We sell toys for dogs that spend part of the day alone, and owners ask for a ball that plays by itself. We need a rechargeable, self-rolling, flashing pet ball for medium-sized dogs.

1. Volume is 200,000 a year. Factory cost is to be at most 6 euros, with battery, without packaging.
2. It is 80 mm across, the size of our medium-dog range, and weighs no more than 200 g.
3. It wakes when nudged. On hard floors it rolls at 0.4 m/s or more on a path that the dog can't predict. On short-pile carpet it must keep moving, and it must free itself from corners.
4. One charge gives 4 hours of play. Recharging takes under 4 hours from the 5 V micro-USB B cable that we already pack.
5. Its coloured light shows from all round.
6. It answers our 433 MHz handset, which is sold separately.
7. It survives play bites of 300 N on a tooth of 5 mm, anywhere on the outside, and falls of 1 m onto a hard floor. A dog must not be able to pull pieces off.
8. It withstands dribble, dust and splashes to IP54.
9. An adult can charge it without tools, but a dog can't get at the inside. Wherever a hand can reach driven parts, the drive must be dead, even if the software hangs.
10. The outside is soft on teeth and furniture, in a bright colour, with our paw print at least 25 mm across.

The designer's answer:

**What makes it roll**

A closed ball can only push on the floor by moving mass inside itself. A small car running on the inner wall needs clean, dry friction and loses its grip whenever the dog throws the ball. Two motors could steer, but a second one of 17 g would take the ball, which I estimate at 183 g, right up to the mass limit, and nobody asked for steering. I hang one box on an axis through the ball's poles, with its heavy parts to one side. The motor turns the shell against that pendulum. If the torque is low, the box stays down and the ball rolls. If it is high, the box goes over the top and the ball jumps, which is also meant to make the path unpredictable.

The motor, a size 130 can, lies 15 mm off the axis. Outside it sits a steel weight of 24.5 x 16 x 4 mm, 12 g, centred 24.6 mm off the axis. I estimate the core at 71 g with its centre of mass 6.6 mm off, so it can hold 0.071 x 9.81 x 6.6 = 4.6 mN m. At a radius of 40 mm that is a push of 0.115 N, or 6% of the weight of a 183 g ball. The steel weight supplies 12.2 x 24.6 = 300 of the 469 g mm; without it the push would fall to about 0.04 N.

Lifting the core takes 4.6 mN m plus about 1.5 for the greased seats. The motor stalls at 4 mN m, so it can't do that directly. One spur stage of 12 to 48 teeth, module 0.5, gives 4 x 4 x 0.9 = 14.4 mN m. The wheel is 24.75 mm over its teeth and the box is 25 mm deep inside, so a larger wheel does not fit; this one already runs in a shallow channel in each floor.

Free speed is 9,000 / 4 = 2,250 rpm, far too fast, so the motor is pulsed. I aim at 120 to 240 rpm for rolling and about 800 rpm for hopping. At 800 rpm the core throws the ball with 0.071 x 0.0066 x 83.8² = 3.3 N, about twice its weight.

**Bearings at two poles**

At one pole the output wheel, its journals and a square drive head are one piece of PA6, running in greased half-round seats in the box. At 800 rpm a 7.8 mm journal slides at 0.33 m/s. Half of the 3.3 N reaches this pole. The drive head overhangs, so the outer seat, 3 mm long, takes 1.65 x 11.6 / 6.8 = 2.8 N, or 0.12 MPa: about 0.04 MPa m/s. On that I leave out ball bearings, which the 6 euros would feel; but the seats are ABS, no bearing plastic, and their wear isn't shown until a long run has tested it.

At the other pole a 4 mm brass pin turns in a brass bush moulded into the shell. For a fall of 1 m I assume that the core stops over 1.6 mm at an even force: 0.70 J / 1.6 mm = 435 N, or about 220 N at each pole. This load sets the pin's stem at 2.6 mm.

**Getting in to charge, and keeping the dog out**

The electrics turn with the box. A charging port in the shell would therefore need wires across a turning joint, and it would sit among the teeth and the dribble. Instead the ball opens: two half shells screw together at the equator with a right-hand thread of pitch 2.5 mm, three turns on the lower neck. A bayonet would open in a fraction of a turn, and screws would need a tool. The upper half comes off, the core lifts out of its square socket, and the cable plugs into the box.

A milky silicone ring at the equator carries a thin lip that grips the upper half by 0.3 mm. It is there to keep splashes out, which is still to be proved. Its drag, which I estimate at 0.4 to 0.85 N m, also keeps the thread shut against the drive, whose peak of 0.0144 N m is far below that.

The pin doubles as the interlock. A spring pushes it 2 mm outward when the upper half comes off, until its flange meets a contact wire. That grounds the gate of a transistor, which cuts off the motor bridge without the controller's help. Closing the ball presses the pin in again. The core may lean in the open lower half, so two fins on each face of the box run 1 mm clear of the neck, and a funnel 10.8 mm wide in the upper half catches the pin.

**A shell for teeth**

Silicone alone is soft but would not keep its shape round a drive. A hard liner carries the tooth, and silicone, 2 mm thick over most of it, covers all of it. The liners are PC, 2.4 mm thick. I estimate that this wall first yields at about 430 N under a 5 mm tooth. Another millimetre over the whole sphere would add 4π x 36.8² x 1.2 mg = 20 g, more than the 17 g that remain under the mass limit.

The liners are also the lamps' diffuser. Ribs of the liner come up through the skin: an unbroken band above, five windows below. Flush with the skin they would be hard PC against teeth and furniture, so they end 1 mm lower, under milky silicone like the ring's. That costs a further moulding step in the upper half; in the lower one the ring's step covers the windows too. The skins are moulded straight onto the liners. The paw cap and the lower skin each pass ten lugs through the liner with heads inside. The ring is keyed in a groove.

**The box and its electrics**

The box is 58 x 58 x 28 mm with its corners cut to a 67 mm circle. It parts on the polar axis, so that every seat is a half-round and both halves mould without slides. Clear ABS lets the lamps shine through. At 200,000 a year tooling is cheap per piece: moulded gears and housings, a die-cast pin block, a headed pin and bush, a blanked weight.

One board, 1 mm thick, carries three RGB lamps, the charging socket, a vibration switch for waking, the button, the interlock and a 433 MHz receiver. Its helical aerial lies at the edge away from motor and cell. I estimate the average draw at 83 mA for the motor, 21 for the lamps and 8 for the rest. A 500 mAh cell then lasts 500 / 112, just over 4.4 hours; 400 mAh would miss the target. Foam on both sides holds the cell and leaves it room to swell. Cell and motor each have two leads to a keyed plug rated 2 A, against 1.1 A at stall. No lead crosses a joint.

**Putting it together**

All but the cell's back cushion goes into the front half from one side: button cap, board and its screw, motor with pinion and wheel, weight, cell, plugs. The back half closes it with four screws. The same four screws give access to the cell. The core then drops into the lower shell and the upper one screws on.

**Check against the brief**

The model that follows still lacks the two changes called for below, and must not be released without them.

- Cost: not costed, so the 6 euros aren't shown; pieces, moulding and assembly have to be priced before release. One motor, plain seats, no slip ring and a box without slides serve it.
- Size: met, 80 mm over bands, ring and skins.
- Mass: not yet certain. The pieces add up to about 183 g by estimate, only 17 g inside 200 g; the first balls must be weighed.
- Rolling: the ball settles with its axis about 20 degrees off level, so a turn covers 236 mm and 120 rpm gives 0.47 m/s. To be tested, as is how well the path surprises a dog.
- Carpet and corners: to be tested. With a push of only 6% of its weight, it will hop on carpet rather than roll.
- Waking at a nudge: to be tested.
- Play time: 4.4 hours by estimate, to be tested.
- Charging: 500 mAh at 250 mA takes 2 hours plus the taper. The socket suits the cable, but lies 1.3 mm inside the box's face; the plug's reach and the time are to be tested.
- Light from all round: to be tested, since the lamps sit along one edge and the motor shades the opposite side.
- Handset: to be tested. The controller's firmware, which waking and the motor's pulses need too, isn't part of this design and has to be written first; the handset's code must be asked of the buyer.
- Bites: to be tested. By estimate the plain wall of 2.4 mm bears 430 N. At the end of the neck's thread a plain dome would thin to 1.9 mm, and 430 x (1.9 / 2.4)² = 270 N. A belt round the upper liner therefore stands 0.5 mm out there: 1.88 + 0.5 = 2.38 mm, and 430 x (2.38 / 2.4)² = 420 N. It leaves 1.5 mm of skin, and 1 mm under its wavy groove. Window edges, lug holes, the thin wall over the bush and the equator are to be tested. This is a ball for play, not for hard chewing.
- Falls: to be tested.
- Loose pieces: to be tested. The upper skin between ring and light band has no lugs and relies on its bond, as does the silicone over light band and windows.
- IP54: to be tested.
- Charging without tools, and keeping the dog out: it opens by hand, but keeping the dog out is missed by estimate. The lip's drag may give way at only 0.4 / 0.04 = 10 N on the equator, little for a dog that bites with 300 N. The thread needs a catch that a hand holds in while it turns the halves. Its place, its seal and its strength under a tooth have to be worked out; whether it defeats every dog, and keeps splashes out, is to be tested.
- Dead drive when open: missed in two cases. The hard-wired interlock stops the motor whatever the software does, but a finger that presses the pin in overrides it, and a dirty contact would leave the drive live. The pin has to stand out to carry the core, so a part beyond a finger's reach must work the contact, which must leave the drive dead when it fails. How the upper half moves that part while it turns round the core has to be worked out.
- Soft outside: met, silicone all over, 1 mm thick at the light band and windows.
- Bright colour and paw print: met, orange with a print about 33 mm across.

design.py (build123d, millimetres) builds the pieces and their assembly, and ends with product, the parts list, where each made piece names the folder of its shop programs. Its other words: bodies: what moves as one, the first standing still; joins: how the copies of a body hold; joints: a tree, each at 0 in the pose drawn; after: joints that move first; holds_by: the pair that keeps a setting, or hand, or load; lifted: off the floor for this move; stops: copies that meet at the end of a range; couples: gears, screws, belts and cables; followers: pushed along until they touch; rolls: how it runs on the floor; springs: their two ends; cables: drawn only; order: each copy with the way it comes from, and how far; show: about six seconds of the product at work; set: formed after fitting; comes_out: pulls right out; along: threaded on before the wire is fixed; in_place: wound, tied or threaded where it sits; yearly: how many are made in a year; spec: the ratings, loads, sizes and flows of such a product; lead: screwed in along its way; drives: what moves each axis. Part 1 of 2:

FILE: design.py
"""Self-rolling pet ball: two half shells screwed together round a drive box that hangs on their polar axis."""
import functools
import math

from build123d import *


LEAN, HEADING = 45, 28
SHELL_TURN = -43
CORE_TURN = 90

# ---- Shell: origin at the ball's centre, z along the polar axis
BALL_R = 40
LINER_R, ROOM_R = 38, 35.6  # under a tooth of 5 mm this wall first yields at 430 N
DRAFT, RIB_DRAFT = 1, 0.5
RING_HALF = 2.5
RING_BORE_R, SEAM = 38.4, 0.15  # the ring's free upper half clears the upper liner and the upper skin
SEAL_AT, SEAL_ROOT, SEAL_TIP, SEAL_GRIP = 1.3, 0.8, 0.25, 0.3  # its lip presses on the upper liner with 16 N, and drags with 0.6 N m
CATCH_AT, CATCH = -1.3, 0.6  # the groove of the flange that the ring is moulded into
BAND_LATITUDES, BAND_R = (38.9, 46.1), 39  # the liners' ribs end here, under milky silicone
WINDOWS, BRIDGE, FIRST_BRIDGE = 5, 5, 15.5  # light windows of the lower half
WAVES, CREST_LATITUDE, TROUGH_LATITUDE = 8, 21, 20.3  # centres of the wave's arcs
GROOVE_WIDTH, GROOVE_FLOOR, RELIEF = 2.3, 1.9, 0.5
PAW_TURN = -5.5
PAW_PAD = [(-1.6, -12.7), (2.4, -13.7), (5.9, -13.6), (9.3, -12.1), (10.8, -9.3), (10.6, -6.5), (8.9, -3), (6.1, 0.1), (2.7, 2.1),
           (-1.3, 2.5), (-5.2, 0.7), (-8.6, -3), (-10.4, -6.9), (-10.6, -10), (-8.9, -12.9), (-5.6, -13.8), (-1.6, -12.7)]
TOES = [(-12.9, 3.9, 10), (-5.4, 9.1, 8), (4, 9.2, 2), (12, 3.9, -2)]  # x, y, lean
TOE_WIDTH, TOE_LENGTH = 8.3, 10.9
LUGS, LUG_CIRCLE_R, LUG_STEM, LUG_HEAD, LUG_HEIGHT = 10, 22, 3, 6, 0.6  # they key the skins to the liners
NECK_BORE_R, NECK_R, NECK_TOP, WAIST_R = 32, 33.8, 10, 34.4
PITCH, THREAD_DEPTH, THREAD_BASE, THREAD_CREST = 2.5, 0.9, 1.5, 0.5  # right-hand trapezoid thread
THREAD_START, NECK_TURNS, SKIRT_TURNS = 1.3, 3, 3.5  # the skirt's thread runs out into the dome, so that its core unscrews
THREAD_PLAY, FLANK_PLAY = 0.2, 0.06
BELT, BELT_R, BELT_TOP = 0.5, 37.85, 13  # it gives the upper liner its full wall outside the thread's end
SOCKET_MOUTH, SOCKET_FLOOR, SOCKET_WALL, GUSSET_R = -29.6, -35, 1.7, 9.5  # in a fall the box lands on the socket's mouth
STUB_WELL_D, STUB_WELL = 2.6, 0.5  # in the socket's floor, for the stub of the wheel's gate
SOCKET_LEAD_IN = 0.7
SEAT_MOUTH, SEAT_D, FUNNEL_D = 29.4, 12.8, 10.8  # the funnel catches a pin that stands 4 aside; in a fall the box lands on its rim
BUSH_AT, PIN_TIP = 31.2, 35
BUSH_D, BUSH_FLOOR, BUSH_FLANGE_D, BUSH_FLANGE, BUSH_LEAD_IN = 6.4, 1.1, 7.6, 1.5, 0.9  # the pin's greased bush
PLAY, LEAD_IN = 0.2, 0.5  # running play of moulded seats, and their chamfers

# ---- Drive box: x along the board, y along the polar axis, z toward the button; the halves part at z = 0
BOX_HALF, BOX_DEPTH, BOX_CORNER_R, WALL = 29, 14, 33.5, 1.5
SIDE_DRAFT, CORNER_DRAFT, EDGE_R, BLEND_R = 1.5, 7, 4, 6
LIP_WIDTH, LIP_HEIGHT, LIP_GAP, FIT = 0.7, 0.8, 16, 0.1
RIB = 1.1
CORNER_SCREWS, INNER_SCREW = [(18, -24.5), (-23, -19.5), (-23, 19.5)], (12, 19.5)
SCREWS = [*CORNER_SCREWS, INNER_SCREW]
POST_D, PILOT_D, SPIGOT, BOSS_D, HEAD_BORE, SCREW_HOLE, SCREW_SEAT = 4.2, 1.6, 1, 6.8, 4.5, 2.3, 2.5
SCREW_D, SCREW_LENGTH, PILOT_DEPTH = 2, 8, 11
PORT_D, PORT_ANGLE = 5, 38  # light ports beside the lamps
COLLAR_D, COLLAR_TOP, COLLAR_CHAMFER = 8, 30.7, 0.9  # the pin's guide, which stands in the funnel
FIN_X, FIN_R = 12, NECK_BORE_R - 1  # the fins keep the core upright in the neck of the open shell, its pin within 3 of the axis
FIN_FOOT, FIN_TIP, FIN_ROOT, FIN_CORNER = (-12, 11), (3, 9), 1.4, 2

# ---- Drive: heights along the polar axis
MODULE, PINION_TEETH, WHEEL_TEETH, SHIFT, BACKLASH = 0.5, 12, 48, 0.25, 0.1
RATIO = WHEEL_TEETH / PINION_TEETH
MOTOR_X = -MODULE * (PINION_TEETH + WHEEL_TEETH) / 2
MOTOR_FACE, MOTOR_LENGTH, MOTOR_D, MOTOR_FLATS = -15.5, 25, 20.1, 15.1  # size 130 can
MOTOR_BOSS_D, NOSE, TAIL, SHAFT_D, SHAFT_LENGTH = 6.15, 1.7, 2.3, 2, 9.4  # FF-130: a metal end cap, and the same boss at both ends
TAB_X, TAB_Z, TAB_HEIGHT = 5.5, 3, 2.5  # solder tabs
MOTOR_END = MOTOR_FACE + MOTOR_LENGTH
CRADLES = (-10, 4)
PINION_WIDTH, PINION_GRIP, SHAFT_FLAT, FLAT_LENGTH = 5.5, 0.02, 0.6, 5
PINION_AT = MOTOR_FACE - SHAFT_LENGTH + FLAT_LENGTH - PINION_WIDTH
WHEEL_BOTTOM, WHEEL_WIDTH, WEB, RIM_R = -25.3, 3, 1.6, 9.7
JOURNAL_D, THRUST_D, THRUST_LOW, THRUST_HIGH, HUB_TOP, HUB_BORE = 7.8, 10, -25.8, -21.8, -19.8, 4
HUB_SEAT_TOP, BRACE_LENGTH = HUB_TOP + 0.5, 8  # the braced seat stands past the hub, and keeps the cell off it
GREASE_WIDTH, GREASE_LENGTH, GREASE_DEPTH, GREASE_AT = 3, 1, 1.5, -27.4  # a well in each half of the outer seat, square to the unbalance
SQUARE, SQUARE_TOP = 6.5, -29.1
GEAR_ROOM = 0.5  # between the gears and the box
WEIGHT_LENGTH, WEIGHT_WIDTH, WEIGHT_THICK, WEIGHT_CORNER = 24.5, 16, 4, 2
WEIGHT_X = MOTOR_X - MOTOR_FLATS / 2 - FIT

# ---- Interlock
PIN_D, PIN_FLANGE_D, PIN_FLANGE, FLANGE_AT, STEM_D, PIN_TRAVEL = 4, 8, 0.8, 24.1, 2.6, 2
BLOCK_WIDTH, BLOCK_BOTTOM, BLOCK_FLOOR, BLOCK_BACK, POCKET = 8, 19.4, 20.4, -2.8, 3.6
STAKE_D, STAKE = 3.4, 0.5  # the stem's end is upset under the block, which keeps pin and spring in it
OVERTRAVEL, RIM_LEAD_IN = 0.5, 0.8  # the stake lets the pin go past the contact wire, so that the spring bears on the wire
STEM_LENGTH = FLANGE_AT - BLOCK_BOTTOM + PIN_TRAVEL + OVERTRAVEL + STAKE
BLOCK_PEGS, BLOCK_PEG_D, BLOCK_PEG_LENGTH, SIGHT_HOLE, SIGHT_D = [(-2.8, 21.4), (2.8, 21.4)], 1.5, 1.8, (0, 21.7), 1.8
SPRING_WIRE, SPRING_D, SPRING_COILS, SPRING_FREE = 0.28, 3.4, 5, 8.8
SPRING_FITTED = FLANGE_AT - BLOCK_FLOOR
WIRE_D, COIL_R, COIL_TURNS, COIL_PITCH, WIRE_BEND_R, WIRE_TIP = 0.5, 2.5, 2, 0.55, 3, 2.7
WIRE_LEAD, TAIL_BEND_R, TAIL_LENGTH, TAIL_HOLE = 2.25, 1, 1, 1.2  # its tail, through the board, whose hole takes in the bend
TAIL_AT = (INNER_SCREW[0] - COIL_R, INNER_SCREW[1] - WIRE_LEAD - TAIL_BEND_R + WIRE_D / 2)
WIRE_RISE = FLANGE_AT + PIN_FLANGE + PIN_TRAVEL + WIRE_D / 2 - INNER_SCREW[1] - WIRE_BEND_R
WIRE_REACH = INNER_SCREW[0] - COIL_R - WIRE_BEND_R - WIRE_TIP

# ---- Board and what it carries, in the box's coordinates
BOARD_Z, BOARD_THICK = 2.5, 1
BOARD_FACE = BOARD_Z + BOARD_THICK
BOARD_LEFT, BOARD_RIGHT, BOARD_TOP, BOARD_BOTTOM = -7, 27, 23.5, -18.8
BOARD_SHOULDER = [(13, BOARD_TOP), (20.3, 18.9), (25.4, 12.2)]
BOARD_HEEL, BOARD_TAIL_X = [(BOARD_RIGHT, -12.8), (24.6, -17.5), (21.6, -21.8)], 13.8
BOARD_SCREW, BOARD_PEG, BOARD_HOLE, POST_HOLE, PEG_POST_D = (18.5, 5), (2.6, -14), 2.2, 4.5, 3.2
CELL_RESTS, REST_SPAN, BLOCK_REST_X, HEEL_REST = (2.3, 11.7), (-7, 1.5), 5.3, (25.9, -11)  # ribs that the board lies on, between its parts
AERIAL_AT, AERIAL_Z, AERIAL_D, AERIAL_LENGTH = (23.4, -11.9), 9.6, 4.5, 22  # its leg and its coil, far from cell and motor
AERIAL_WIRE, AERIAL_HOLE, SADDLES = 0.8, 1.1, (-5, 8.5)
LAMPS, LAMP_SIZE, LAMP_HEIGHT = [(18.7, 12.8), (23.3, -4), (18.6, -17.7)], 5, 1.6  # 5050 packages
USB_AT, USB_WIDTH, USB_HEIGHT, USB_LENGTH, USB_PROUD = 5, 7.5, 2.5, 5, 0.7  # micro-USB B socket
MOTOR_SOCKET, CELL_SOCKET, SOCKET_TURN = (-5, 16.4), (5, 16.4), 90
BOARD_EAR = (-8.7, 13.3)  # under the motor's socket
PH_PITCH, PH_LENGTH, PH_BACK, PH_FRONT, PH_HEIGHT, PH_MATED, PH_HOLE = 2, 5.9, 1.7, 2.8, 6, 8, 0.75  # JST PH, 2 ways
PH_WALL, PH_FLOOR, PH_PIN, PH_KEY = 0.5, 1.4, 0.5, 1
BUTTON_AT, SWITCH_SIZE, SWITCH_BODY, SWITCH_HEIGHT, PLUNGER_D, STROKE = (0, 13), 6, 3.5, 9.5, 3.5, 0.25
CAP_D, CAP_FLANGE_D, CAP_FLANGE, CAP_WALL, CAP_PROUD, CAP_KEY = 9, 12, 1, 1.2, 0.3, 1
CAP_PLAY = 0.4  # free travel, so that no tolerance holds the switch down
CAP_Z = BOX_DEPTH - WALL - CAP_PLAY - CAP_FLANGE
SHAKER_AT, SHAKER_D, SHAKER_LENGTH, SHAKER_PITCH, SHAKER_LEAD = (14, 10.5), 4.5, 10, 2.4, 1.4  # vibration switch
CELL_WIDTH, CELL_LENGTH, CELL_THICK = 20.5, 32, 9  # a 902030 pouch at its largest, with its protection circuit folded on its end
CELL_PLAY, BAY_RAMP, RAMP_FOOT = 0.25, 25, -2.8  # the bay's ribs flare toward the cell, and centre it before the foam grips
CELL_AT = (4.3, HUB_SEAT_TOP + CELL_PLAY + CELL_LENGTH / 2)
BAY_SIDE, BAY_END = CELL_AT[0] + CELL_WIDTH / 2 + CELL_PLAY, CELL_AT[1] + CELL_LENGTH / 2 + CELL_PLAY
LEAD_SLOT = 3.4  # in the bay's end wall
PAD_WIDTH, PAD_LENGTH, PAD_CORNER = 18, 28, 2
PAD_THICK, CUSHION_THICK, CELL_GAP = 1.5, 7.5, 1  # the foam on each side of the cell is squeezed by a third
CELL_BACK = BOARD_Z - CELL_GAP - CELL_THICK
CUSHION_AT = (CELL_BACK + WALL - BOX_DEPTH - CUSHION_THICK) / 2  # drawn free, as far into the cell as into the floor
LEAD_D, LEAD_BEND = 0.9, 2.8

BASE = (Align.CENTER, Align.CENTER, Align.MIN)
CORNER = (Align.MIN, Align.MIN)


def tan(degrees):
    return math.tan(math.radians(degrees))


def other_leg(radius, leg):
    return math.sqrt(radius ** 2 - leg ** 2)


def on_ball(longitude, latitude):
    """The unit vector to a place on the ball."""
    return Vector(1, 0, 0).rotate(Axis.Y, -latitude).rotate(Axis.Z, longitude)


def turned(outline):
    """A solid of revolution about z from (radius, height) corners."""
    with BuildPart() as solid:
        with BuildSketch(Plane.XZ):
            Polygon(*outline, align=None)
        revolve(axis=Axis.Z)
    return solid.part


def dome(radius, above=0):
    """The part of a sphere above a height."""
    with BuildPart() as solid:
        with BuildSketch(Plane.XZ):
            Circle(radius)
            with Locations((0, above)):
                Rectangle(2 * radius, 2 * radius, align=CORNER, mode=Mode.INTERSECT)
        revolve(axis=Axis.Z)
    return solid.part


# ======== Shell. What both halves share is drawn for the upper one and mirrored for the lower.

def band_edges():
    """Radius and height of the light band's outer and inner edge."""
    return [(BALL_R * math.cos(math.radians(a)), BALL_R * math.sin(math.radians(a))) for a in BAND_LATITUDES]


def band_flanks():
    """The drafted ring whose share of the shell is the light band."""
    (outer, low), (inner, high) = band_edges()
    return turned([(outer + low * tan(DRAFT), 0), (outer - (BALL_R - low) * tan(DRAFT), BALL_R),
                   (inner + (BALL_R - high) * tan(DRAFT), BALL_R), (inner - high * tan(DRAFT), 0)])


def light_band(windows=0, top=BAND_R, foot=LINER_R - 1):
    """The liner's rib, or with other radii the silicone over it; bridges of skin break it into windows."""
    with BuildPart() as band:
        add(dome(top))
        add(dome(foot), mode=Mode.SUBTRACT)
        add(band_flanks(), mode=Mode.INTERSECT)
        if windows:
            (outer, low), (inner, _) = band_edges()
            with BuildSketch(Plane.XY.offset(low - 10)) as bridges:
                with PolarLocations((outer + inner) / 2, windows, start_angle=FIRST_BRIDGE):
                    Rectangle(10, BRIDGE)
            extrude(bridges.sketch, 20, taper=-RIB_DRAFT, mode=Mode.SUBTRACT)
    return band.part


def lug_posts(diameter, taper):
    """A ring of posts through the liner's crown, of that diameter in the middle of its wall."""
    middle, reach = other_leg(ROOM_R + 1, LUG_CIRCLE_R), 8
    with BuildPart() as posts:
        with Locations((0, 0, middle)), PolarLocations(LUG_CIRCLE_R, LUGS, start_angle=180 / LUGS):
            Cone(diameter / 2 - reach * tan(taper), diameter / 2 + reach * tan(taper), 2 * reach)
    return posts.part


def lug_holes():
    """They widen inward, so that the stems dovetail in them."""
    with BuildPart() as holes:
        add(lug_posts(LUG_STEM, -DRAFT))
        add(dome(LINER_R + 0.5), mode=Mode.INTERSECT)
        add(dome(ROOM_R - 0.5), mode=Mode.SUBTRACT)
    return holes.part


def lugs():
    """Stems of skin that pass through the liner, with their heads inside it."""
    with BuildPart() as rivets:
        add(lug_posts(LUG_HEAD, DRAFT))
        add(dome(ROOM_R), mode=Mode.INTERSECT)
        add(dome(ROOM_R - LUG_HEIGHT), mode=Mode.SUBTRACT)
        add(lug_holes())
    return rivets.part


@functools.cache
def wave_groove():
    """Crests and troughs are arcs on the ball that run into each other; a crest lies on +x."""
    step = 360 / WAVES
    crest, trough = on_ball(0, CREST_LATITUDE), on_ball(step / 2, TROUGH_LATITUDE)
    turning = (crest + trough).normalized()
    across = (trough - crest).normalized()
    top = GROOVE_WIDTH - GROOVE_FLOOR / 2
    with BuildPart() as wave:
        with BuildSketch(Plane(turning * BALL_R, x_dir=across, z_dir=across.cross(turning))) as section:
            Polygon((-GROOVE_FLOOR / 2, -RELIEF), (GROOVE_FLOOR / 2, -RELIEF), (top, RELIEF), (-top, RELIEF), align=None)
        for centre in (crest, trough):
            start, north = (v - centre * v.dot(centre) for v in (turning, Vector(0, 0, 1 if centre is crest else -1)))
            revolve(section.sketch, Axis((0, 0, 0), centre), 2 * start.get_angle(north))
    with BuildPart() as groove:
        with PolarLocations(0, WAVES):
            add(wave.part)
    return groove.part


def thread(root, crest, start, turns):
    """The shell's thread in half turns, from a root radius to a crest radius, the first at that height on +x."""
    sunk = root + math.copysign(0.3, root - crest)
    with BuildPart() as turn:
        with BuildLine() as path:
            Helix(PITCH, PITCH / 2, root, center=(0, 0, start))
        with BuildSketch(Plane.XZ):
            Polygon((sunk, start - THREAD_BASE / 2), (root, start - THREAD_BASE / 2), (crest, start - THREAD_CREST / 2),
                    (crest, start + THREAD_CREST / 2), (root, start + THREAD_BASE / 2), (sunk, start + THREAD_BASE / 2), align=None)
        sweep(path=path.line, is_frenet=True)
    return [Pos(0, 0, k * PITCH / 2) * Rot(0, 0, 180 * k) * turn.part for k in range(round(2 * turns))]


SKIRT_R = NECK_R + THREAD_DEPTH + THREAD_PLAY
FLANK_SLOPE = (THREAD_BASE - THREAD_CREST) / 2 / THREAD_DEPTH
SKIRT_START = THREAD_START + PITCH - THREAD_BASE + (SKIRT_R - NECK_R) * FLANK_SLOPE - FLANK_PLAY  # its flank bears under the neck's


def bush_outside():
    """Radius and height from the bush's mouth round to its closed end; the liner grips it under the flange."""
    body, flange, top = BUSH_D / 2, BUSH_FLANGE_D / 2, PIN_TIP + BUSH_FLOOR - BUSH_AT
    return [(body, 0), (body, top - BUSH_FLANGE - PLAY), (body + PLAY, top - BUSH_FLANGE), (flange - PLAY, top - BUSH_FLANGE),
            (flange, top - BUSH_FLANGE + PLAY), (flange, top - PLAY), (flange - PLAY, top), (0, top)]


def bush_profile():
    """A cup that the interlock pin turns in; its mouth carries on the liner's funnel."""
    bore, depth = (PIN_D + PLAY) / 2, PIN_TIP - BUSH_AT
    return [(0, depth), (bore - LEAD_IN, depth), (bore, depth - LEAD_IN), (bore, BUSH_LEAD_IN), (bore + BUSH_LEAD_IN, 0), *bush_outside()]


def make_pin_bush():
    return turned(bush_profile())


def thread_belt():
    """A disc whose rim stands out of the upper liner's dome, outside the thread's end; its drafted side leaves no undercut."""
    with BuildPart() as belt:
        add(dome(LINER_R + BELT))
        add(turned([(0, RING_HALF), (BELT_R, RING_HALF), (BELT_R - (BELT_TOP - RING_HALF) * tan(DRAFT), BELT_TOP), (0, BELT_TOP)]), mode=Mode.INTERSECT)
    return belt.part


def upper_room():
    """The inside of the upper liner, before its thread; the boss with funnel and bush hangs from the pole."""
    top, blend = THREAD_START + NECK_TURNS * PITCH + THREAD_CREST, NECK_TOP + 1
    mouth = SKIRT_R + top * tan(DRAFT)
    seat = SEAT_D / 2
    socket = [(r, BUSH_AT + z) for r, z in bush_outside()]
    eaves, crown = (other_leg(ROOM_R, blend), blend), (seat + 1, other_leg(ROOM_R, seat + 1))
    with BuildPart() as room:
        with BuildSketch(Plane.XZ):
            with BuildLine():
                Polyline(crown, (seat, crown[1] - 1), (seat - FIT, SEAT_MOUTH), (FUNNEL_D / 2, SEAT_MOUTH), *socket,
                         (0, 0), (mouth + LEAD_IN, 0), (mouth, LEAD_IN), (SKIRT_R, top), eaves)
                RadiusArc(crown, eaves, ROOM_R)
            make_face()
        revolve(axis=Axis.Z)
    return room.part


@functools.cache
def make_upper_liner():
    with BuildPart() as liner:
        add(dome(LINER_R))
        chamfer(liner.faces().filter_by(Plane.XY).edges(), LEAD_IN)  # it opens the ring's lip
        add(thread_belt())
        add(light_band())
        add(upper_room(), mode=Mode.SUBTRACT)
        add(lug_holes(), mode=Mode.SUBTRACT)
        add(thread(SKIRT_R, SKIRT_R - THREAD_DEPTH, SKIRT_START, SKIRT_TURNS))
    return liner.part


def cup(radius, wall_r, draft):
    """The lower half of a sphere, its side cut back to a drafted wall of that radius at the equator."""
    with BuildPart() as solid:
        add(dome(radius))
        add(turned([(0, 0), (wall_r, 0), (wall_r - BALL_R * tan(draft), BALL_R), (0, BALL_R)]), mode=Mode.INTERSECT)
        mirror(about=Plane.XY, mode=Mode.REPLACE)
    return solid.part


def catch(radius):
    """The groove that keys the ring to the flange, from below upward."""
    return [(radius, CATCH_AT - CATCH), (radius - CATCH, CATCH_AT - CATCH / 3), (radius - CATCH, CATCH_AT + CATCH / 3), (radius, CATCH_AT + CATCH)]


def lower_room():
    """The inside of the lower liner and of its neck."""
    mouth = NECK_BORE_R + (NECK_TOP - LEAD_IN) * tan(DRAFT)
    with BuildPart() as room:
        add(cup(ROOM_R, NECK_BORE_R, DRAFT))
        add(turned([(0, 0), (NECK_BORE_R, 0), (mouth, NECK_TOP - LEAD_IN), (mouth + LEAD_IN, NECK_TOP), (0, NECK_TOP)]))
    return room.part


def neck_thread():
    """Both its ends run out into the neck."""
    first, *middle, last = thread(NECK_R, NECK_R + THREAD_DEPTH, THREAD_START, NECK_TURNS)
    run_out = Plane.YZ.offset(NECK_R + PLAY)
    return [first.split(run_out, Keep.BOTTOM), *middle, last.split(run_out, Keep.BOTTOM)]


@functools.cache
def make_lower_liner():
    across = SQUARE + PLAY
    with BuildPart() as liner:
        add(cup(LINER_R, WAIST_R, DRAFT))
        add(light_band(WINDOWS).mirror())
        add(turned([(0, -RING_HALF), (LINER_R, -RING_HALF), *catch(LINER_R), (LINER_R, 0), (NECK_R, 0),
                    (NECK_R, NECK_TOP - LEAD_IN / 2), (NECK_R - LEAD_IN / 2, NECK_TOP), (0, NECK_TOP)]))
        add(lower_room(), mode=Mode.SUBTRACT)
        add(lug_holes().mirror(), mode=Mode.SUBTRACT)
        with BuildSketch(Plane.XY.offset(SOCKET_MOUTH)):
            RectangleRounded(across + 2 * SOCKET_WALL, across + 2 * SOCKET_WALL, SOCKET_WALL)
        extrude(amount=-(ROOM_R + 0.8 + SOCKET_MOUTH), taper=-DRAFT)
        with BuildPart(mode=Mode.PRIVATE) as gusset:
            with BuildSketch(Plane.XY.offset(-ROOM_R - 0.4)):
                add(strip(across / 2 + 1, GUSSET_R, -RIB * 0.6, RIB * 0.6))
            extrude(amount=ROOM_R + 0.4 + SOCKET_MOUTH - 1, taper=DRAFT)
            split(bisect_by=Plane((GUSSET_R - 0.5, 0, -other_leg(ROOM_R, GUSSET_R) - 0.3), z_dir=(-1, 0, -1)))
        with PolarLocations(0, 4):
            add(gusset.part)
        with BuildSketch(Plane.XY.offset(SOCKET_FLOOR)):
            Rectangle(across, across)
        extrude(amount=SOCKET_MOUTH - SOCKET_FLOOR, taper=-RIB_DRAFT, mode=Mode.SUBTRACT)
        chamfer(liner.faces().filter_by(Plane.XY).filter_by_position(Axis.Z, SOCKET_MOUTH - FIT, SOCKET_MOUTH + FIT)[0].inner_wires()[0].edges(), SOCKET_LEAD_IN)
        with Locations((0, 0, SOCKET_FLOOR - STUB_WELL)):
            Cone(STUB_WELL_D / 2 - FIT, STUB_WELL_D / 2, STUB_WELL, align=BASE, mode=Mode.SUBTRACT)
        add(neck_thread())
    return liner.part


def upper_cover():
    """The soft layer over the upper liner: the light band parts it into a belt and a cap."""
    with BuildPart() as cover:
        add(dome(BALL_R, RING_HALF))
        add(dome(LINER_R), mode=Mode.SUBTRACT)
        add(thread_belt(), mode=Mode.SUBTRACT)
        add(band_flanks(), mode=Mode.SUBTRACT)
    return cover.solids().sort_by(Axis.Z)


@functools.cache
def make_upper_skin():
    with BuildPart() as skin:
        add(upper_cover()[0])
        add(wave_groove(), mode=Mode.SUBTRACT)
    return skin.part


@functools.cache
def make_band_cover():
    """Milky silicone over the upper liner's rib."""
    return light_band(top=BALL_R, foot=BAND_R)


@functools.cache
def make_window_cover():
    """Milky silicone over one window of the lower liner, moulded in one step with the ring."""
    with BuildPart() as cover:
        add(light_band(WINDOWS, BALL_R, BAND_R).solids()[0])
        mirror(about=Plane.XY, mode=Mode.REPLACE)
    return cover.part


def paw_print():
    with BuildPart() as paw:
        with BuildSketch(Plane.XY.offset(BALL_R - 10).rotated((0, 0, PAW_TURN))):
            with BuildLine():
                Spline(*PAW_PAD)
            make_face()
            for x, y, lean in TOES:
                with Locations((x, y)):
                    Ellipse(TOE_WIDTH / 2, TOE_LENGTH / 2, rotation=lean)
        extrude(amount=12)
        add(dome(BALL_R - RELIEF), mode=Mode.SUBTRACT)
    return paw.part


@functools.cache
def make_paw_cap():
    with BuildPart() as cap:
        add(upper_cover()[-1])
        add(lugs())
        add(paw_print(), mode=Mode.SUBTRACT)
    return cap.part


@functools.cache
def make_lower_skin():
    with BuildPart() as skin:
        add(dome(BALL_R, RING_HALF))
        add(cup(LINER_R, WAIST_R, DRAFT).mirror(), mode=Mode.SUBTRACT)
        add(light_band(WINDOWS, BALL_R), mode=Mode.SUBTRACT)
        add(lugs())
        add(wave_groove(), mode=Mode.SUBTRACT)
        mirror(about=Plane.XY, mode=Mode.REPLACE)
    return skin.part


@functools.cache
def make_equator_ring():
    """Light band and seal in one, bonded to the flange. The lip in its bore wipes the upper liner, and pushes the ring's top edge out flush."""
    top, tip = RING_HALF - SEAM, LINER_R - SEAL_GRIP
    foot, brim = (other_leg(BALL_R, RING_HALF), -RING_HALF), (BALL_R - SEAL_GRIP, top)
    seal = [(RING_BORE_R, SEAL_AT - SEAL_ROOT / 2), (tip, SEAL_AT - SEAL_TIP / 2), (tip, SEAL_AT + SEAL_TIP / 2), (RING_BORE_R, SEAL_AT + SEAL_ROOT / 2)]
    with BuildPart() as ring:
        with BuildSketch(Plane.XZ):
            with BuildLine():
                Polyline(foot, (LINER_R, -RING_HALF), *catch(LINER_R), (LINER_R, 0), (RING_BORE_R, 0), *seal, (RING_BORE_R, top), brim)
                TangentArc((BALL_R, 0), brim, tangent=(0, 1))
                TangentArc((BALL_R, 0), foot, tangent=(0, -1))
            make_face()
        revolve(axis=Axis.Z)
    return ring.part


# ======== Drive box. side is 1 for the front half, with the button, and -1 for the back half.

@functools.cache
def box_body(side, inset=0):
    """A drafted square tray, its corners cut by a cone so that it clears the liners; inset gives the faces so far inside."""
    depth, corner = BOX_DEPTH - inset, BOX_CORNER_R - inset
    with BuildPart() as body:
        with BuildSketch():
            Rectangle(2 * (BOX_HALF - inset), 2 * (BOX_HALF - inset))
        extrude(amount=depth, taper=SIDE_DRAFT)
        Cone(corner, corner - depth * tan(CORNER_DRAFT), depth, align=BASE, rotation=(0, 0, 45), mode=Mode.INTERSECT)
        fillet(body.edges().filter_by(GeomType.HYPERBOLA), BLEND_R - inset)
        fillet(body.faces().sort_by(Axis.Z)[-1].edges(), EDGE_R - inset)
        if side < 0:
            mirror(about=Plane.XY, mode=Mode.REPLACE)
    return body.part


def upright(outline, top, side, draft=RIB_DRAFT):
    """A rib or boss of that outline, top away from the parting, that widens down into the floor."""
    with BuildPart() as solid:
        with BuildSketch(Plane.XY.offset(side * top)) as tip:
            add(outline)
        extrude(tip.sketch, BOX_DEPTH - top, dir=(0, 0, side), taper=-draft)
    return solid.part


def rib(x0, x1, y0, y1, top, side):
    return upright(strip(x0, x1, y0, y1), top, side)


def strip(x0, x1, y0, y1):
    with BuildSketch() as outline:
        with Locations((x0, y0)):
            Rectangle(x1 - x0, y1 - y0, align=CORNER)
    return outline.sketch


def disc(at, diameter, open_outward=False):
    """A round outline, or a U that opens away from the box's middle."""
    with BuildSketch() as outline:
        with Locations(Location(at, math.degrees(math.atan2(at[1], at[0])))):
            Circle(diameter / 2)
            if open_outward:
                Rectangle(8, diameter, align=(Align.MIN, Align.CENTER))
    return outline.sketch


def along_axis(diameter, y0, y1, x=0, z=0):
    """A cylinder parallel to the polar axis."""
    with BuildPart() as rod:
        with BuildSketch(Plane.XZ.offset(-y0)):
            with Locations((x, z)):
                Circle(diameter / 2)
        extrude(amount=y0 - y1)
    return rod.part


def lip(width, height):
    """The band along the inside of the rim where the halves step into each other; it stops short of the bearings."""
    with BuildPart() as band:
        with BuildSketch() as rim:
            add(box_body(1, WALL - width).faces().sort_by(Axis.Z)[0])
            add(box_body(1, WALL + width - LIP_WIDTH).faces().sort_by(Axis.Z)[0], mode=Mode.SUBTRACT)
            Rectangle(LIP_GAP - 2 * (width - LIP_WIDTH), 4 * BOX_HALF, mode=Mode.SUBTRACT)
        extrude(rim.sketch, height, dir=(0, 0, -1))
    return band.part


def box_envelope(side):
    """The half's outside, with its share of the pin's collar."""
    with BuildPart() as envelope:
        add(along_axis(COLLAR_D, BOX_HALF - 1, COLLAR_TOP))
        chamfer(envelope.edges().sort_by(Axis.Y)[-1], COLLAR_CHAMFER)
        split(bisect_by=Plane.XY, keep=Keep.TOP if side > 0 else Keep.BOTTOM)
        add(box_body(side))
    return envelope.part


def fin(x, side):
    """A blade on the box's face; its slope leads the core into the neck."""
    with BuildPart() as blade:
        for z, thick, span in (BOX_DEPTH - WALL / 2, FIN_ROOT, FIN_FOOT), (other_leg(FIN_R, FIN_X + RIB / 2), RIB, FIN_TIP):
            with BuildSketch(Plane.XY.offset(side * z)):
                add(strip(x - thick / 2, x + thick / 2, *span))
        loft(ruled=True)
        fillet(blade.faces().sort_by(Axis.Z)[-1 if side > 0 else 0].edges().filter_by(Axis.X), FIN_CORNER)
    return blade.part


def box_half(side, fittings):
    """The tray with what both halves have: seats for wheel, pin and motor, room for the wheel's teeth, the pinion's keeper, the weight's pocket and the fins."""
    wall, inner_flat = -BOX_HALF, MOTOR_X + MOTOR_FLATS / 2 + 1.5 * FIT
    nose, tail = MOTOR_FACE - 1.5 * FIT, MOTOR_END + 1.5 * FIT
    tips = MODULE * (WHEEL_TEETH + 2 - 2 * SHIFT)
    partition_end, partition_top = (CRADLES[1] + 2, BOARD_FACE) if side > 0 else (BAY_END + RIB / 2, 1)  # it carries the board's edge, or walls the cell's bay
    with BuildPart() as inside:
        add(rib(-7, 7, THRUST_HIGH + PLAY, HUB_SEAT_TOP, 0, side))
        add(rib(-6, 6, wall, THRUST_LOW - PLAY, 0, side))
        add(rib(MOTOR_X - RIB / 2, MOTOR_X + RIB / 2, wall, PINION_AT - GEAR_ROOM - PLAY, 0, side))
        add(rib(wall, MOTOR_X + 5.5, nose - RIB - PLAY, nose, 0, side))
        add(rib(wall, MOTOR_X + 4.2, tail, tail + RIB + PLAY, 0, side))
        add(rib(inner_flat, inner_flat + RIB, CRADLES[0] - 2, partition_end, partition_top, side))
        for y in CRADLES:
            add(rib(wall, inner_flat + RIB / 2, y - RIB / 2, y + RIB / 2, WEIGHT_WIDTH / 2 + PLAY, side))
            add(rib(wall, WEIGHT_X - WEIGHT_THICK - PLAY - FIT, y - RIB / 2 + FIT, y + RIB / 2 - FIT, 1, side))
        with BuildSketch(Plane.XZ.offset(-MOTOR_FACE)):
            with Locations((MOTOR_X, 0)):
                add(motor_outline(FIT))
        extrude(amount=-MOTOR_LENGTH, mode=Mode.SUBTRACT)
        add(fittings)
        add(box_body(side, WALL / 2), mode=Mode.INTERSECT)
    with BuildPart() as half:
        add(box_envelope(side))
        add(box_body(side, WALL), mode=Mode.SUBTRACT)
        add(inside.part)
        add([fin(x, side) for x in (-FIN_X, FIN_X)])
        with Locations((0, GREASE_AT)):
            Box(GREASE_WIDTH, GREASE_LENGTH, JOURNAL_D + PLAY + 2 * GREASE_DEPTH, mode=Mode.SUBTRACT)
        add(along_axis(JOURNAL_D + PLAY, -BOX_HALF - 1, HUB_TOP + 1), mode=Mode.SUBTRACT)
        add(along_axis(tips + 2 * GEAR_ROOM, WHEEL_BOTTOM - GEAR_ROOM, WHEEL_BOTTOM + WHEEL_WIDTH + GEAR_ROOM), mode=Mode.SUBTRACT)
        add(along_axis(PIN_D + PLAY, BOX_HALF - 3, COLLAR_TOP + 1), mode=Mode.SUBTRACT)
        add(along_axis(MOTOR_BOSS_D + FIT / 2, MOTOR_FACE - 3, MOTOR_END + 3, MOTOR_X), mode=Mode.SUBTRACT)
    return half.part


def usb_opening():
    with BuildPart() as opening:
        with Locations((BOX_HALF, USB_AT, -LIP_HEIGHT - PLAY)):
            Box(4, USB_WIDTH + 2 * PLAY, LIP_HEIGHT + BOARD_Z + 2 * PLAY, align=BASE)
    return opening.part


def light_ports(side):
    """Half-round notches in the back half's rim; the front half's lip stops short of them."""
    with BuildPart() as ports:
        for x, y, heading in (BOX_HALF, LAMPS[1][1], 0), (*tuple(on_ball(PORT_ANGLE, 0) * BOX_CORNER_R)[:2], PORT_ANGLE):
            with Locations(Location((x, y), heading)):
                if side > 0:
                    Box(5, PORT_D, 2 * LIP_HEIGHT, align=(Align.CENTER, Align.CENTER, Align.MAX))
                else:
                    Cylinder(PORT_D / 2, 5, rotation=(0, 90, 0))
    return ports.part


def wire_lead_in():
    """A chamfer on the rim that eases the contact wire and the pin's flange in, as the board is laid down."""
    inner = BOX_HALF - WALL
    with BuildPart() as wedge:
        with BuildSketch(Plane.YZ):
            Polygon((inner - LEAD_IN, 0), (inner + RIM_LEAD_IN, 0), (inner - LEAD_IN, RIM_LEAD_IN + LEAD_IN), align=None)
        extrude(amount=LIP_GAP / 2 - LEAD_IN, both=True)
    return wedge.part


def board_rests():
    """Ribs up to the board's face: behind the cell, on both sides of the pin block, and at the free corner."""
    braces = [(x, HUB_SEAT_TOP - PLAY, HUB_SEAT_TOP + BRACE_LENGTH) for x in (-BOARD_PEG[0], BOARD_PEG[0])]
    behind_cell = [(x, *REST_SPAN) for x in CELL_RESTS]
    beside_block = [(x, BLOCK_BOTTOM - LEAD_IN, BOX_HALF) for x in (-BLOCK_REST_X, BLOCK_REST_X)]
    hx, hy = HEEL_REST
    return [*(rib(x - RIB / 2, x + RIB / 2, y0, y1, BOARD_FACE, 1) for x, y0, y1 in braces + behind_cell + beside_block),
            rib(hx, BOX_HALF, hy - RIB / 2, hy + RIB / 2, BOARD_FACE, 1)]


def aerial_saddles():
    x, y = AERIAL_AT
    with BuildPart() as saddles:
        add([rib(x - AERIAL_D / 2 - RIB, BOX_HALF, at - RIB / 2, at + RIB / 2, AERIAL_Z + LEAD_IN, 1) for at in SADDLES])
        add(along_axis(AERIAL_D + FIT, y, y + AERIAL_LENGTH, x, AERIAL_Z), mode=Mode.SUBTRACT)
    return saddles.part


def button_hole():
    with BuildPart() as hole:
        with Locations((*BUTTON_AT, BOX_DEPTH - WALL)):
            Cone(CAP_D / 2 + PLAY, CAP_D / 2 + PLAY + WALL * tan(DRAFT), WALL, align=BASE)
    return hole.part


def pilot(at, top):
    """The cored hole that a tapping screw cuts its thread in, from the height top; it goes past the screw's tip, to core out the post."""
    depth = min(PILOT_DEPTH, BOX_DEPTH - WALL - top)
    with BuildPart() as hole:
        with Locations((*at, top)):
            Cone(PILOT_D / 2 + depth * tan(RIB_DRAFT) / 2, PILOT_D / 2 - depth * tan(RIB_DRAFT) / 2, depth, align=BASE)
            Cone(SCREW_D / 2 + FIT, PILOT_D / 2 - FIT, LEAD_IN, align=BASE)
    return hole.part


@functools.cache
def make_front_half():
    (ix, iy), (tx, ty), (bx, by) = INNER_SCREW, CORNER_SCREWS[1], BUTTON_AT
    key = by - CAP_FLANGE_D / 2
    fittings = [*(upright(disc(at, POST_D), 0, 1) for at in SCREWS),
                upright(disc(BOARD_SCREW, POST_D), BOARD_FACE, 1), upright(disc(BOARD_PEG, PEG_POST_D), BOARD_FACE, 1),
                *board_rests(), aerial_saddles(),
                rib(tx - RIB, tx + RIB, ty, MOTOR_FACE - RIB, 0, 1),
                rib(ix - 3.4, ix + 3.4, iy - RIB / 2, iy + RIB / 2, BOARD_FACE, 1),
                rib(bx - CAP_KEY / 2, bx + CAP_KEY / 2, key - 1, key + CAP_KEY - PLAY, CAP_Z - 2 * STROKE, 1)]
    with BuildPart() as half:
        add(box_half(1, fittings))
        add(lip(LIP_WIDTH, LIP_HEIGHT))
        with Locations(*[(*at, -SPIGOT) for at in SCREWS]):
            Cone(POST_D / 2 - PLAY, POST_D / 2, SPIGOT, align=BASE)
        with Locations((*BOARD_PEG, BOARD_Z + FIT)):
            Cone(BOARD_HOLE / 2 - PLAY, BOARD_HOLE / 2 - FIT, BOARD_THICK - FIT, align=BASE)
        add([pilot(at, -SPIGOT) for at in SCREWS] + [pilot(BOARD_SCREW, BOARD_FACE)], mode=Mode.SUBTRACT)
        add([usb_opening(), button_hole(), light_ports(1), wire_lead_in()], mode=Mode.SUBTRACT)
    return half.part


def screw_wells():
    """Wells for the screws' heads in the back half; those in the corners open to the outside."""
    return [upright(disc(at, HEAD_BORE, at != INNER_SCREW), SCREW_SEAT, -1, DRAFT) for at in SCREWS]


def bay_ramps():
    """The flare of the cell's bay; at the hub it is smaller, and spares the seat."""
    cx, cy = CELL_AT
    with BuildPart() as flare:
        with BuildSketch(Plane.XY.offset(RAMP_FOOT)):
            add(strip(cx - CELL_WIDTH / 2, cx + CELL_WIDTH / 2, cy - CELL_LENGTH / 2 + LEAD_IN, cy + CELL_LENGTH / 2))
        extrude(amount=-RAMP_FOOT, taper=-BAY_RAMP)
    return flare.part


@functools.cache
def make_back_half():
    cy, (ix, iy), motor_side = CELL_AT[1], INNER_SCREW, MOTOR_X + MOTOR_FLATS / 2
    fittings = [*(upright(disc(at, BOSS_D, at != INNER_SCREW), 0, -1, DRAFT) for at in SCREWS),
                rib(BAY_SIDE, BAY_SIDE + RIB, cy - 11, BAY_END + RIB / 2, 1, -1),
                rib(BAY_SIDE + RIB / 2, BAY_SIDE + 3, cy - 6 - RIB, cy - 6, 4, -1),
                *(rib(x0, x1, BAY_END, BAY_END + RIB, 1, -1) for x0, x1 in ((motor_side - PLAY, -LEAD_SLOT / 2), (LEAD_SLOT / 2, BAY_SIDE + RIB + PLAY))),
                rib(ix - RIB / 2, ix + RIB / 2, BAY_END + RIB / 2, iy, 3, -1),
                rib(-3, 3, BLOCK_BOTTOM + PLAY, BLOCK_BOTTOM + PLAY + RIB, FIT / 2 - BLOCK_BACK, -1)]
    with BuildPart() as half:
        add(box_half(-1, fittings))
        add(lip(LIP_WIDTH + FIT, LIP_HEIGHT + FIT), mode=Mode.SUBTRACT)
        add(screw_wells(), mode=Mode.SUBTRACT)
        with Locations(*[(*at, -SPIGOT) for at in SCREWS]):  # the screws clamp these floors on the posts' ends
            Cone(POST_D / 2 - FIT, POST_D / 2 + FIT, SPIGOT, align=BASE, mode=Mode.SUBTRACT)
            Cylinder(SCREW_HOLE / 2, 2 * SCREW_SEAT, mode=Mode.SUBTRACT)
        add([usb_opening(), light_ports(-1), bay_ramps()], mode=Mode.SUBTRACT)
    return half.part


@functools.cache
def make_button_cap():
    """Stands on its flange; the switch's plunger reaches into it."""
    height = CAP_FLANGE + CAP_PLAY + WALL + CAP_PROUD
    with BuildPart() as cap:
        Cylinder(CAP_FLANGE_D / 2, CAP_FLANGE, align=BASE)
        with Locations((0, 0, CAP_FLANGE)):
            Cone(CAP_D / 2, CAP_D / 2 - (height - CAP_FLANGE) * tan(DRAFT), height - CAP_FLANGE, align=BASE)
        chamfer(cap.edges().sort_by(Axis.Z)[-1], LEAD_IN * 0.6)
        Cone(CAP_D / 2 - CAP_WALL, CAP_D / 2 - CAP_WALL - FIT, SWITCH_HEIGHT + BOARD_FACE - CAP_Z, align=BASE, mode=Mode.SUBTRACT)
        with Locations((0, -CAP_FLANGE_D / 2)):
            Box(CAP_KEY + 2 * PLAY, 2 * CAP_KEY, CAP_FLANGE, align=BASE, mode=Mode.SUBTRACT)
        with BuildSketch(Plane.XY.offset(height)):  # the sunk ring and stroke that a finger finds
            Circle(2.6)
            Circle(2, mode=Mode.SUBTRACT)
            Rectangle(2.2, 3, align=(Align.CENTER, Align.MIN), mode=Mode.SUBTRACT)
            Rectangle(0.6, 3, align=(Align.CENTER, Align.MIN))
        extrude(amount=-0.2, mode=Mode.SUBTRACT)
    return cap.part


# ======== Drive

def gear_outline(teeth, shift, first):
    """Involute teeth of 20 degrees, the first at that angle."""
    pitch_r = MODULE * teeth / 2
    base, root, tip = pitch_r * math.cos(math.radians(20)), pitch_r - (1.25 - shift) * MODULE, pitch_r + (1 + shift) * MODULE
    thickness = MODULE * (math.pi / 2 + 2 * shift * tan(20)) - BACKLASH / 2

    def flank(r, way):
        pressure = math.acos(min(base / r, 1))
        half = thickness / (2 * pitch_r) + tan(20) - math.radians(20) - (math.tan(pressure) - pressure)
        return r * math.cos(half), way * r * math.sin(half)

    low = max(base, root - FIT)
    with BuildSketch() as tooth:
        with BuildLine():
            for way in (1, -1):
                Spline(*[flank(low + (tip - low) * (k / 5) ** 1.5, way) for k in range(6)])
            Line(flank(tip, 1), flank(tip, -1))
            Polyline(flank(low, 1), flank(root - 2 * FIT, 1), flank(root - 2 * FIT, -1), flank(low, -1))
        make_face()
    with BuildSketch() as outline:
        Circle(root)
        with PolarLocations(0, teeth, start_angle=first):
            add(tooth.sketch)
    return outline.sketch


@functools.cache
def make_output_wheel():
    """Wheel, journals and square drive head in one, at their heights on the polar axis."""
    top, journal, thrust = WHEEL_BOTTOM + WHEEL_WIDTH, JOURNAL_D / 2, THRUST_D / 2
    teeth = gear_outline(WHEEL_TEETH, -SHIFT, 180 / WHEEL_TEETH)
    with BuildPart() as wheel:
        with BuildSketch(Plane.XY.offset(WHEEL_BOTTOM)):
            add(teeth)
        extrude(amount=WHEEL_WIDTH)
        add(turned([(0, WHEEL_BOTTOM + WEB), (RIM_R - PLAY, WHEEL_BOTTOM + WEB), (RIM_R, top), (0, top)]), mode=Mode.SUBTRACT)
        add(turned([(0, SOCKET_FLOOR), (journal, SOCKET_FLOOR), (journal, THRUST_LOW), (thrust, THRUST_LOW), (thrust, THRUST_HIGH),
                    (journal, THRUST_HIGH), (journal, HUB_TOP - FIT), (journal - FIT, HUB_TOP), (0, HUB_TOP)]))
        flat, length = SQUARE / 2, SQUARE_TOP - SOCKET_FLOOR
        with BuildPart(mode=Mode.PRIVATE) as facet:
            with BuildSketch(Plane.XZ):
                Polygon((flat - LEAD_IN, SOCKET_FLOOR), (thrust, SOCKET_FLOOR), (thrust, SQUARE_TOP), (journal + FIT, SQUARE_TOP),
                        (flat + length * tan(RIB_DRAFT), SQUARE_TOP - LEAD_IN), (flat, SOCKET_FLOOR + LEAD_IN), align=None)
            extrude(amount=thrust, both=True)
        with PolarLocations(0, 4):
            add(facet.part, mode=Mode.SUBTRACT)
        floor = SOCKET_FLOOR + WEB
        add(turned([(0, floor), (HUB_BORE / 2 - (HUB_TOP - floor) * tan(DRAFT), floor), (HUB_BORE / 2, HUB_TOP), (0, HUB_TOP)]), mode=Mode.SUBTRACT)
    return wheel.part


@functools.cache
def make_pinion():
    bore, teeth = (SHAFT_D - PINION_GRIP) / 2, gear_outline(PINION_TEETH, SHIFT, 0)
    with BuildPart() as pinion:
        with BuildSketch():
            add(teeth)
        extrude(amount=PINION_WIDTH)
        with BuildSketch():
            Circle(bore)
            add(strip(SHAFT_FLAT, bore, -bore, bore), mode=Mode.SUBTRACT)
        extrude(amount=PINION_WIDTH, mode=Mode.SUBTRACT)
        add(turned([(0, PINION_WIDTH - 1), (SHAFT_FLAT - FIT, PINION_WIDTH - 1), (bore + PLAY, PINION_WIDTH), (0, PINION_WIDTH)]), mode=Mode.SUBTRACT)
    return pinion.part


def motor_outline(play=0):
    with BuildSketch() as outline:
        Circle(MOTOR_D / 2 + play)
        Rectangle(MOTOR_FLATS + 2 * play, 2 * MOTOR_D, mode=Mode.INTERSECT)
    return outline.sketch


def make_motor_can():
    """Its front face lies at z = 0, and the shaft leaves toward -z."""
    with BuildPart() as can:
        with BuildSketch():
            add(motor_outline())
        extrude(amount=MOTOR_LENGTH)
        with BuildSketch(Plane.XY.offset(MOTOR_LENGTH)):  # the end cap lies sunk in the can
            add(motor_outline(-0.5))
        extrude(amount=-0.5, mode=Mode.SUBTRACT)
        with Locations((0, 0, -NOSE)):
            Cylinder(MOTOR_BOSS_D / 2, NOSE + MOTOR_LENGTH + TAIL, align=BASE)
            Cylinder(SHAFT_D / 2 + 0.02, NOSE + MOTOR_LENGTH, align=BASE, mode=Mode.SUBTRACT)
        with Locations(*[(TAB_X, way * TAB_Z, MOTOR_LENGTH - 0.5) for way in (1, -1)]):
            Box(0.3, 1.5, TAB_HEIGHT + 0.5, align=BASE)
    return can.part


def make_motor_shaft():
    with BuildPart() as shaft:
        with Locations((0, 0, -SHAFT_LENGTH)):
            Cylinder(SHAFT_D / 2, SHAFT_LENGTH + MOTOR_LENGTH - FIT, align=BASE)
        chamfer(shaft.edges().sort_by(Axis.Z)[0], PLAY)
        with BuildSketch(Plane.XY.offset(-SHAFT_LENGTH)):  # the flat that drives the pinion
            add(strip(SHAFT_FLAT, SHAFT_D, -SHAFT_D, SHAFT_D))
        extrude(amount=FLAT_LENGTH, mode=Mode.SUBTRACT)
    return shaft.part


def make_weight():
    with BuildPart() as weight:
        with BuildSketch():
            RectangleRounded(WEIGHT_WIDTH, WEIGHT_LENGTH, WEIGHT_CORNER)
        extrude(amount=WEIGHT_THICK)
    return weight.part

# ======== Interlock

def pin_profile(staked=True):
    """Radius and height, from the stem's end round to the tip; the flange's underside is z = 0. Until it is staked, the head's metal lengthens the stem."""
    stem, flange, pin, tip = STEM_D / 2, PIN_FLANGE_D / 2, PIN_D / 2, PIN_TIP - FLANGE_AT
    head, neck = STAKE_D / 2, STAKE - STEM_LENGTH
    if staked:
        end = [(0, -STEM_LENGTH), (head, -STEM_LENGTH), (head, neck), (stem, neck)]
    else:
        low = neck - STAKE * (head / stem) ** 2
        end = [(0, low), (stem - PLAY, low), (stem, low + PLAY)]
    return [*end, (stem, -0.15), (stem + 0.15, 0),
            (flange - 0.15, 0), (flange, 0.15), (flange, PIN_FLANGE - 0.15), (flange - 0.15, PIN_FLANGE), (pin + 0.3, PIN_FLANGE), (pin, PIN_FLANGE + 0.3),
            (pin, tip - 1.2), (pin - 0.15, tip - 0.75), (pin - 0.55, tip - 0.35), (pin - 1.3, tip), (0, tip)]


def make_interlock_pin():
    return turned(pin_profile())


def block_pocket(beyond=0):
    """The spring's pocket and the stem's guide."""
    with BuildPart() as pocket:
        with BuildSketch(Plane.XZ.offset(-BLOCK_FLOOR)):
            Rectangle(POCKET, POCKET)
        extrude(amount=BLOCK_FLOOR - BOARD_TOP - beyond, taper=-DRAFT)
        add(along_axis(STEM_D + PLAY, BLOCK_BOTTOM - 1, BLOCK_FLOOR))
    return pocket.part


def sight_hole():
    """A cross hole through the block, in line with one in the board, which shows the spring on its seat."""
    with BuildPart() as hole:
        with Locations(SIGHT_HOLE):
            Cylinder(SIGHT_D / 2, 10)
    return hole.part


@functools.cache
def make_pin_block():
    with BuildPart() as block:
        with BuildSketch(Plane.XY.offset(BOARD_Z)):
            add(strip(-BLOCK_WIDTH / 2, BLOCK_WIDTH / 2, BLOCK_BOTTOM, BOARD_TOP))
        extrude(amount=BLOCK_BACK - BOARD_Z, taper=DRAFT)
        with Locations(*[(*at, BOARD_Z) for at in BLOCK_PEGS]):
            Cone(BLOCK_PEG_D / 2, BLOCK_PEG_D / 2 - BLOCK_PEG_LENGTH * tan(2 * DRAFT), BLOCK_PEG_LENGTH, align=BASE)
        add(block_pocket(), mode=Mode.SUBTRACT)
        add(sight_hole(), mode=Mode.SUBTRACT)
    return block.part


def make_pin_spring():
    # Its coils are drawn as the sleeve that they fill
    with BuildPart() as spring:
        Cylinder(SPRING_D / 2, SPRING_FITTED, align=BASE)
        Cylinder(SPRING_D / 2 - SPRING_WIRE, SPRING_FITTED, align=BASE, mode=Mode.SUBTRACT)
    return spring.part


def make_contact_wire():
    """A tail through the board, two coils round a post of the box, and a leg that reaches over the pin's flange; the board is at z = 0."""
    z = -WIRE_D / 2 - COIL_TURNS * COIL_PITCH
    with BuildPart() as wire:
        with BuildLine() as leg:
            Line((-COIL_R, 0, z), (-COIL_R, WIRE_RISE, z))
            bend = TangentArc((-COIL_R, WIRE_RISE, z), (-COIL_R - WIRE_BEND_R, WIRE_RISE + WIRE_BEND_R, z), tangent=(0, 1, 0))
            Line(bend @ 1, bend @ 1 - Vector(WIRE_REACH, 0, 0))
        with BuildSketch(Plane((-COIL_R, 0, z), z_dir=(0, 1, 0))):
            Circle(WIRE_D / 2)
        sweep(path=leg.line)
        with BuildLine() as tail:
            lead_in = Line((-COIL_R, 0, -WIRE_D / 2), (-COIL_R, -WIRE_LEAD, -WIRE_D / 2))
            bend = TangentArc(lead_in @ 1, lead_in @ 1 + Vector(0, -TAIL_BEND_R, TAIL_BEND_R), tangent=(0, -1, 0))
            Line(bend @ 1, bend @ 1 + Vector(0, 0, TAIL_LENGTH))
        with BuildSketch(Plane(lead_in @ 0, z_dir=(0, -1, 0))):
            Circle(WIRE_D / 2)
        sweep(path=tail.line)
        with BuildSketch(Plane.XZ):  # the two close coils are drawn as one ring
            with Locations((COIL_R, (z - WIRE_D / 2) / 2)):
                Rectangle(WIRE_D + 0.02, WIRE_D / 2 - z + 0.02)
        revolve(axis=Axis.Z)
    return wire.part


# ======== Electrics

def board_outline():
    ear_root = (BOARD_LEFT, BOARD_EAR[1])
    with BuildSketch() as outline:
        with BuildLine():
            Polyline(BOARD_HEEL[-1], (BOARD_TAIL_X, BOARD_HEEL[-1][1]), (BOARD_TAIL_X, BOARD_BOTTOM), (BOARD_LEFT, BOARD_BOTTOM),
                     ear_root, BOARD_EAR, (BOARD_EAR[0], BOARD_TOP), BOARD_SHOULDER[0])
            ThreePointArc(*BOARD_SHOULDER)
            Polyline(BOARD_SHOULDER[-1], (BOARD_RIGHT, BOARD_SHOULDER[-1][1]), BOARD_HEEL[0])
            ThreePointArc(*BOARD_HEEL)
        make_face()
        inner = [(BOARD_TAIL_X, BOARD_BOTTOM), BOARD_SHOULDER[-1], ear_root]
        fillet([outline.vertices().sort_by_distance((*at, 0))[0] for at in inner], 1)
    return outline.sketch


def socket_pins(at):
    """Pins 1 and 2 of a PH socket on the board."""
    return [(at[0] + way * PH_PITCH / 2, at[1]) for way in (-1, 1)]


BOARD_HOLES = [(BOARD_SCREW, BOARD_HOLE), (BOARD_PEG, BOARD_HOLE), (INNER_SCREW, POST_HOLE), (SIGHT_HOLE, SIGHT_D), (TAIL_AT, TAIL_HOLE), (AERIAL_AT, AERIAL_HOLE),
               *((at, BLOCK_PEG_D + PLAY) for at in BLOCK_PEGS), *((at, PH_HOLE) for at in socket_pins(MOTOR_SOCKET) + socket_pins(CELL_SOCKET))]


def make_board():
    with BuildPart() as board:
        with BuildSketch():
            add(board_outline())
            for at, diameter in BOARD_HOLES:
                with Locations(at):
                    Circle(diameter / 2, mode=Mode.SUBTRACT)
        extrude(amount=BOARD_THICK)
    return board.part


def make_cell():
    with BuildPart() as cell:
        Box(CELL_WIDTH, CELL_LENGTH, CELL_THICK, align=BASE)
        fillet(cell.edges().filter_by(Axis.Y), 1)
    return cell.part


def foam(thickness):
    with BuildPart() as pad:
        with BuildSketch():
            RectangleRounded(PAD_WIDTH, PAD_LENGTH, PAD_CORNER)
        extrude(amount=thickness)
    return pad.part


def make_cell_pad():
    return foam(PAD_THICK)


def make_cell_cushion():
    return foam(CUSHION_THICK)


def plug_outline():
    """The keyed inside of a JST PH socket."""
    with BuildSketch() as outline:
        add(strip(PH_WALL - PH_BACK, PH_FRONT - PH_WALL, PH_WALL - PH_LENGTH / 2, PH_LENGTH / 2 - PH_WALL))
        add(strip(-PH_BACK, 0, -PH_KEY / 2, PH_KEY / 2))
    return outline.sketch


def make_socket():
    """It hangs from the board's lamp side, at z = 0, as do the plug, the lamps and the USB socket."""
    with BuildPart() as socket:
        extrude(strip(-PH_BACK, PH_FRONT, -PH_LENGTH / 2, PH_LENGTH / 2), -PH_HEIGHT)
        with BuildSketch(Plane.XY.offset(-PH_FLOOR)):
            add(plug_outline())
        extrude(amount=-PH_HEIGHT, mode=Mode.SUBTRACT)
        with Locations((0, 0, -1)), GridLocations(0, PH_PITCH, 1, 2):
            Cylinder(PH_PIN / 2, 8)
    return socket.part


def make_plug():
    with BuildPart() as plug:
        with BuildSketch(Plane.XY.offset(-PH_FLOOR)):
            add(plug_outline())
        extrude(amount=PH_FLOOR - PH_HEIGHT)
        with BuildSketch(Plane.XY.offset(-PH_HEIGHT)):
            add(strip(-PH_BACK, PH_FRONT, -PH_LENGTH / 2, PH_LENGTH / 2))
        extrude(amount=PH_HEIGHT - PH_MATED)
        with Locations((0, 0, -1)), GridLocations(0, PH_PITCH, 1, 2):
            Cylinder(PH_PIN / 2, 9, mode=Mode.SUBTRACT)
    return plug.part


def make_usb_socket():
    """Micro-USB B: a mouth of 6.9 x 1.85, 3.5 deep, with its tongue; it opens toward +x."""
    def mouth(width, height):
        return [(-width / 2, height / 2), (width / 2, height / 2), (width / 2, 0), (width / 2 - 0.8, -height / 2), (0.8 - width / 2, -height / 2), (-width / 2, 0)]

    with BuildPart() as socket:
        front = Plane((0, 0, -USB_HEIGHT / 2), x_dir=(0, 1, 0), z_dir=(1, 0, 0))
        with BuildSketch(front):
            Polygon(*mouth(USB_WIDTH, USB_HEIGHT), align=None)
        extrude(amount=-USB_LENGTH)
        with BuildSketch(front):
            Polygon(*mouth(6.9, 1.85), align=None)
            with Locations((0, 0.3)):
                Rectangle(5, 0.6, mode=Mode.SUBTRACT)
        extrude(amount=-3.5, mode=Mode.SUBTRACT)
    return socket.part


def make_lamp():
    with BuildPart() as lamp:
        with BuildSketch():
            Rectangle(LAMP_SIZE, LAMP_SIZE)
        extrude(amount=-LAMP_HEIGHT)
        with Locations((0, 0, -LAMP_HEIGHT)):
            Cylinder(LAMP_SIZE / 2 - 0.4, 0.4, mode=Mode.SUBTRACT)
    return lamp.part


def make_switch_body():
    with BuildPart() as body:
        Box(SWITCH_SIZE, SWITCH_SIZE, SWITCH_BODY, align=BASE)
        with Locations((0, 0, 1 - STROKE)):
            Cylinder(PLUNGER_D / 2 + 0.03, SWITCH_BODY, align=BASE, mode=Mode.SUBTRACT)
    return body.part


def make_switch_plunger():
    with BuildPart() as plunger:
        with Locations((0, 0, 1)):
            Cylinder(PLUNGER_D / 2, SWITCH_HEIGHT - 1, align=BASE)
        chamfer(plunger.edges().sort_by(Axis.Z)[-1], PLAY)
    return plunger.part


def make_vibration_switch():
    """A spring in a tube, lying on the board in its flat-bottomed sleeve; both leads leave at one end."""
    with BuildPart() as switch:
        with BuildSketch(Plane.YZ):
            with Locations((0, SHAKER_D / 2)):
                Circle(SHAKER_D / 2)
            Rectangle(SHAKER_D, SHAKER_D / 2, align=(Align.CENTER, Align.MIN))
        extrude(amount=SHAKER_LENGTH / 2, both=True)
        with Locations((-SHAKER_LENGTH / 2, 0, 0)), GridLocations(0, SHAKER_PITCH, 1, 2):
            Box(SHAKER_LEAD, WIRE_D, WIRE_D, align=(Align.MAX, Align.CENTER, Align.MIN))
    return switch.part
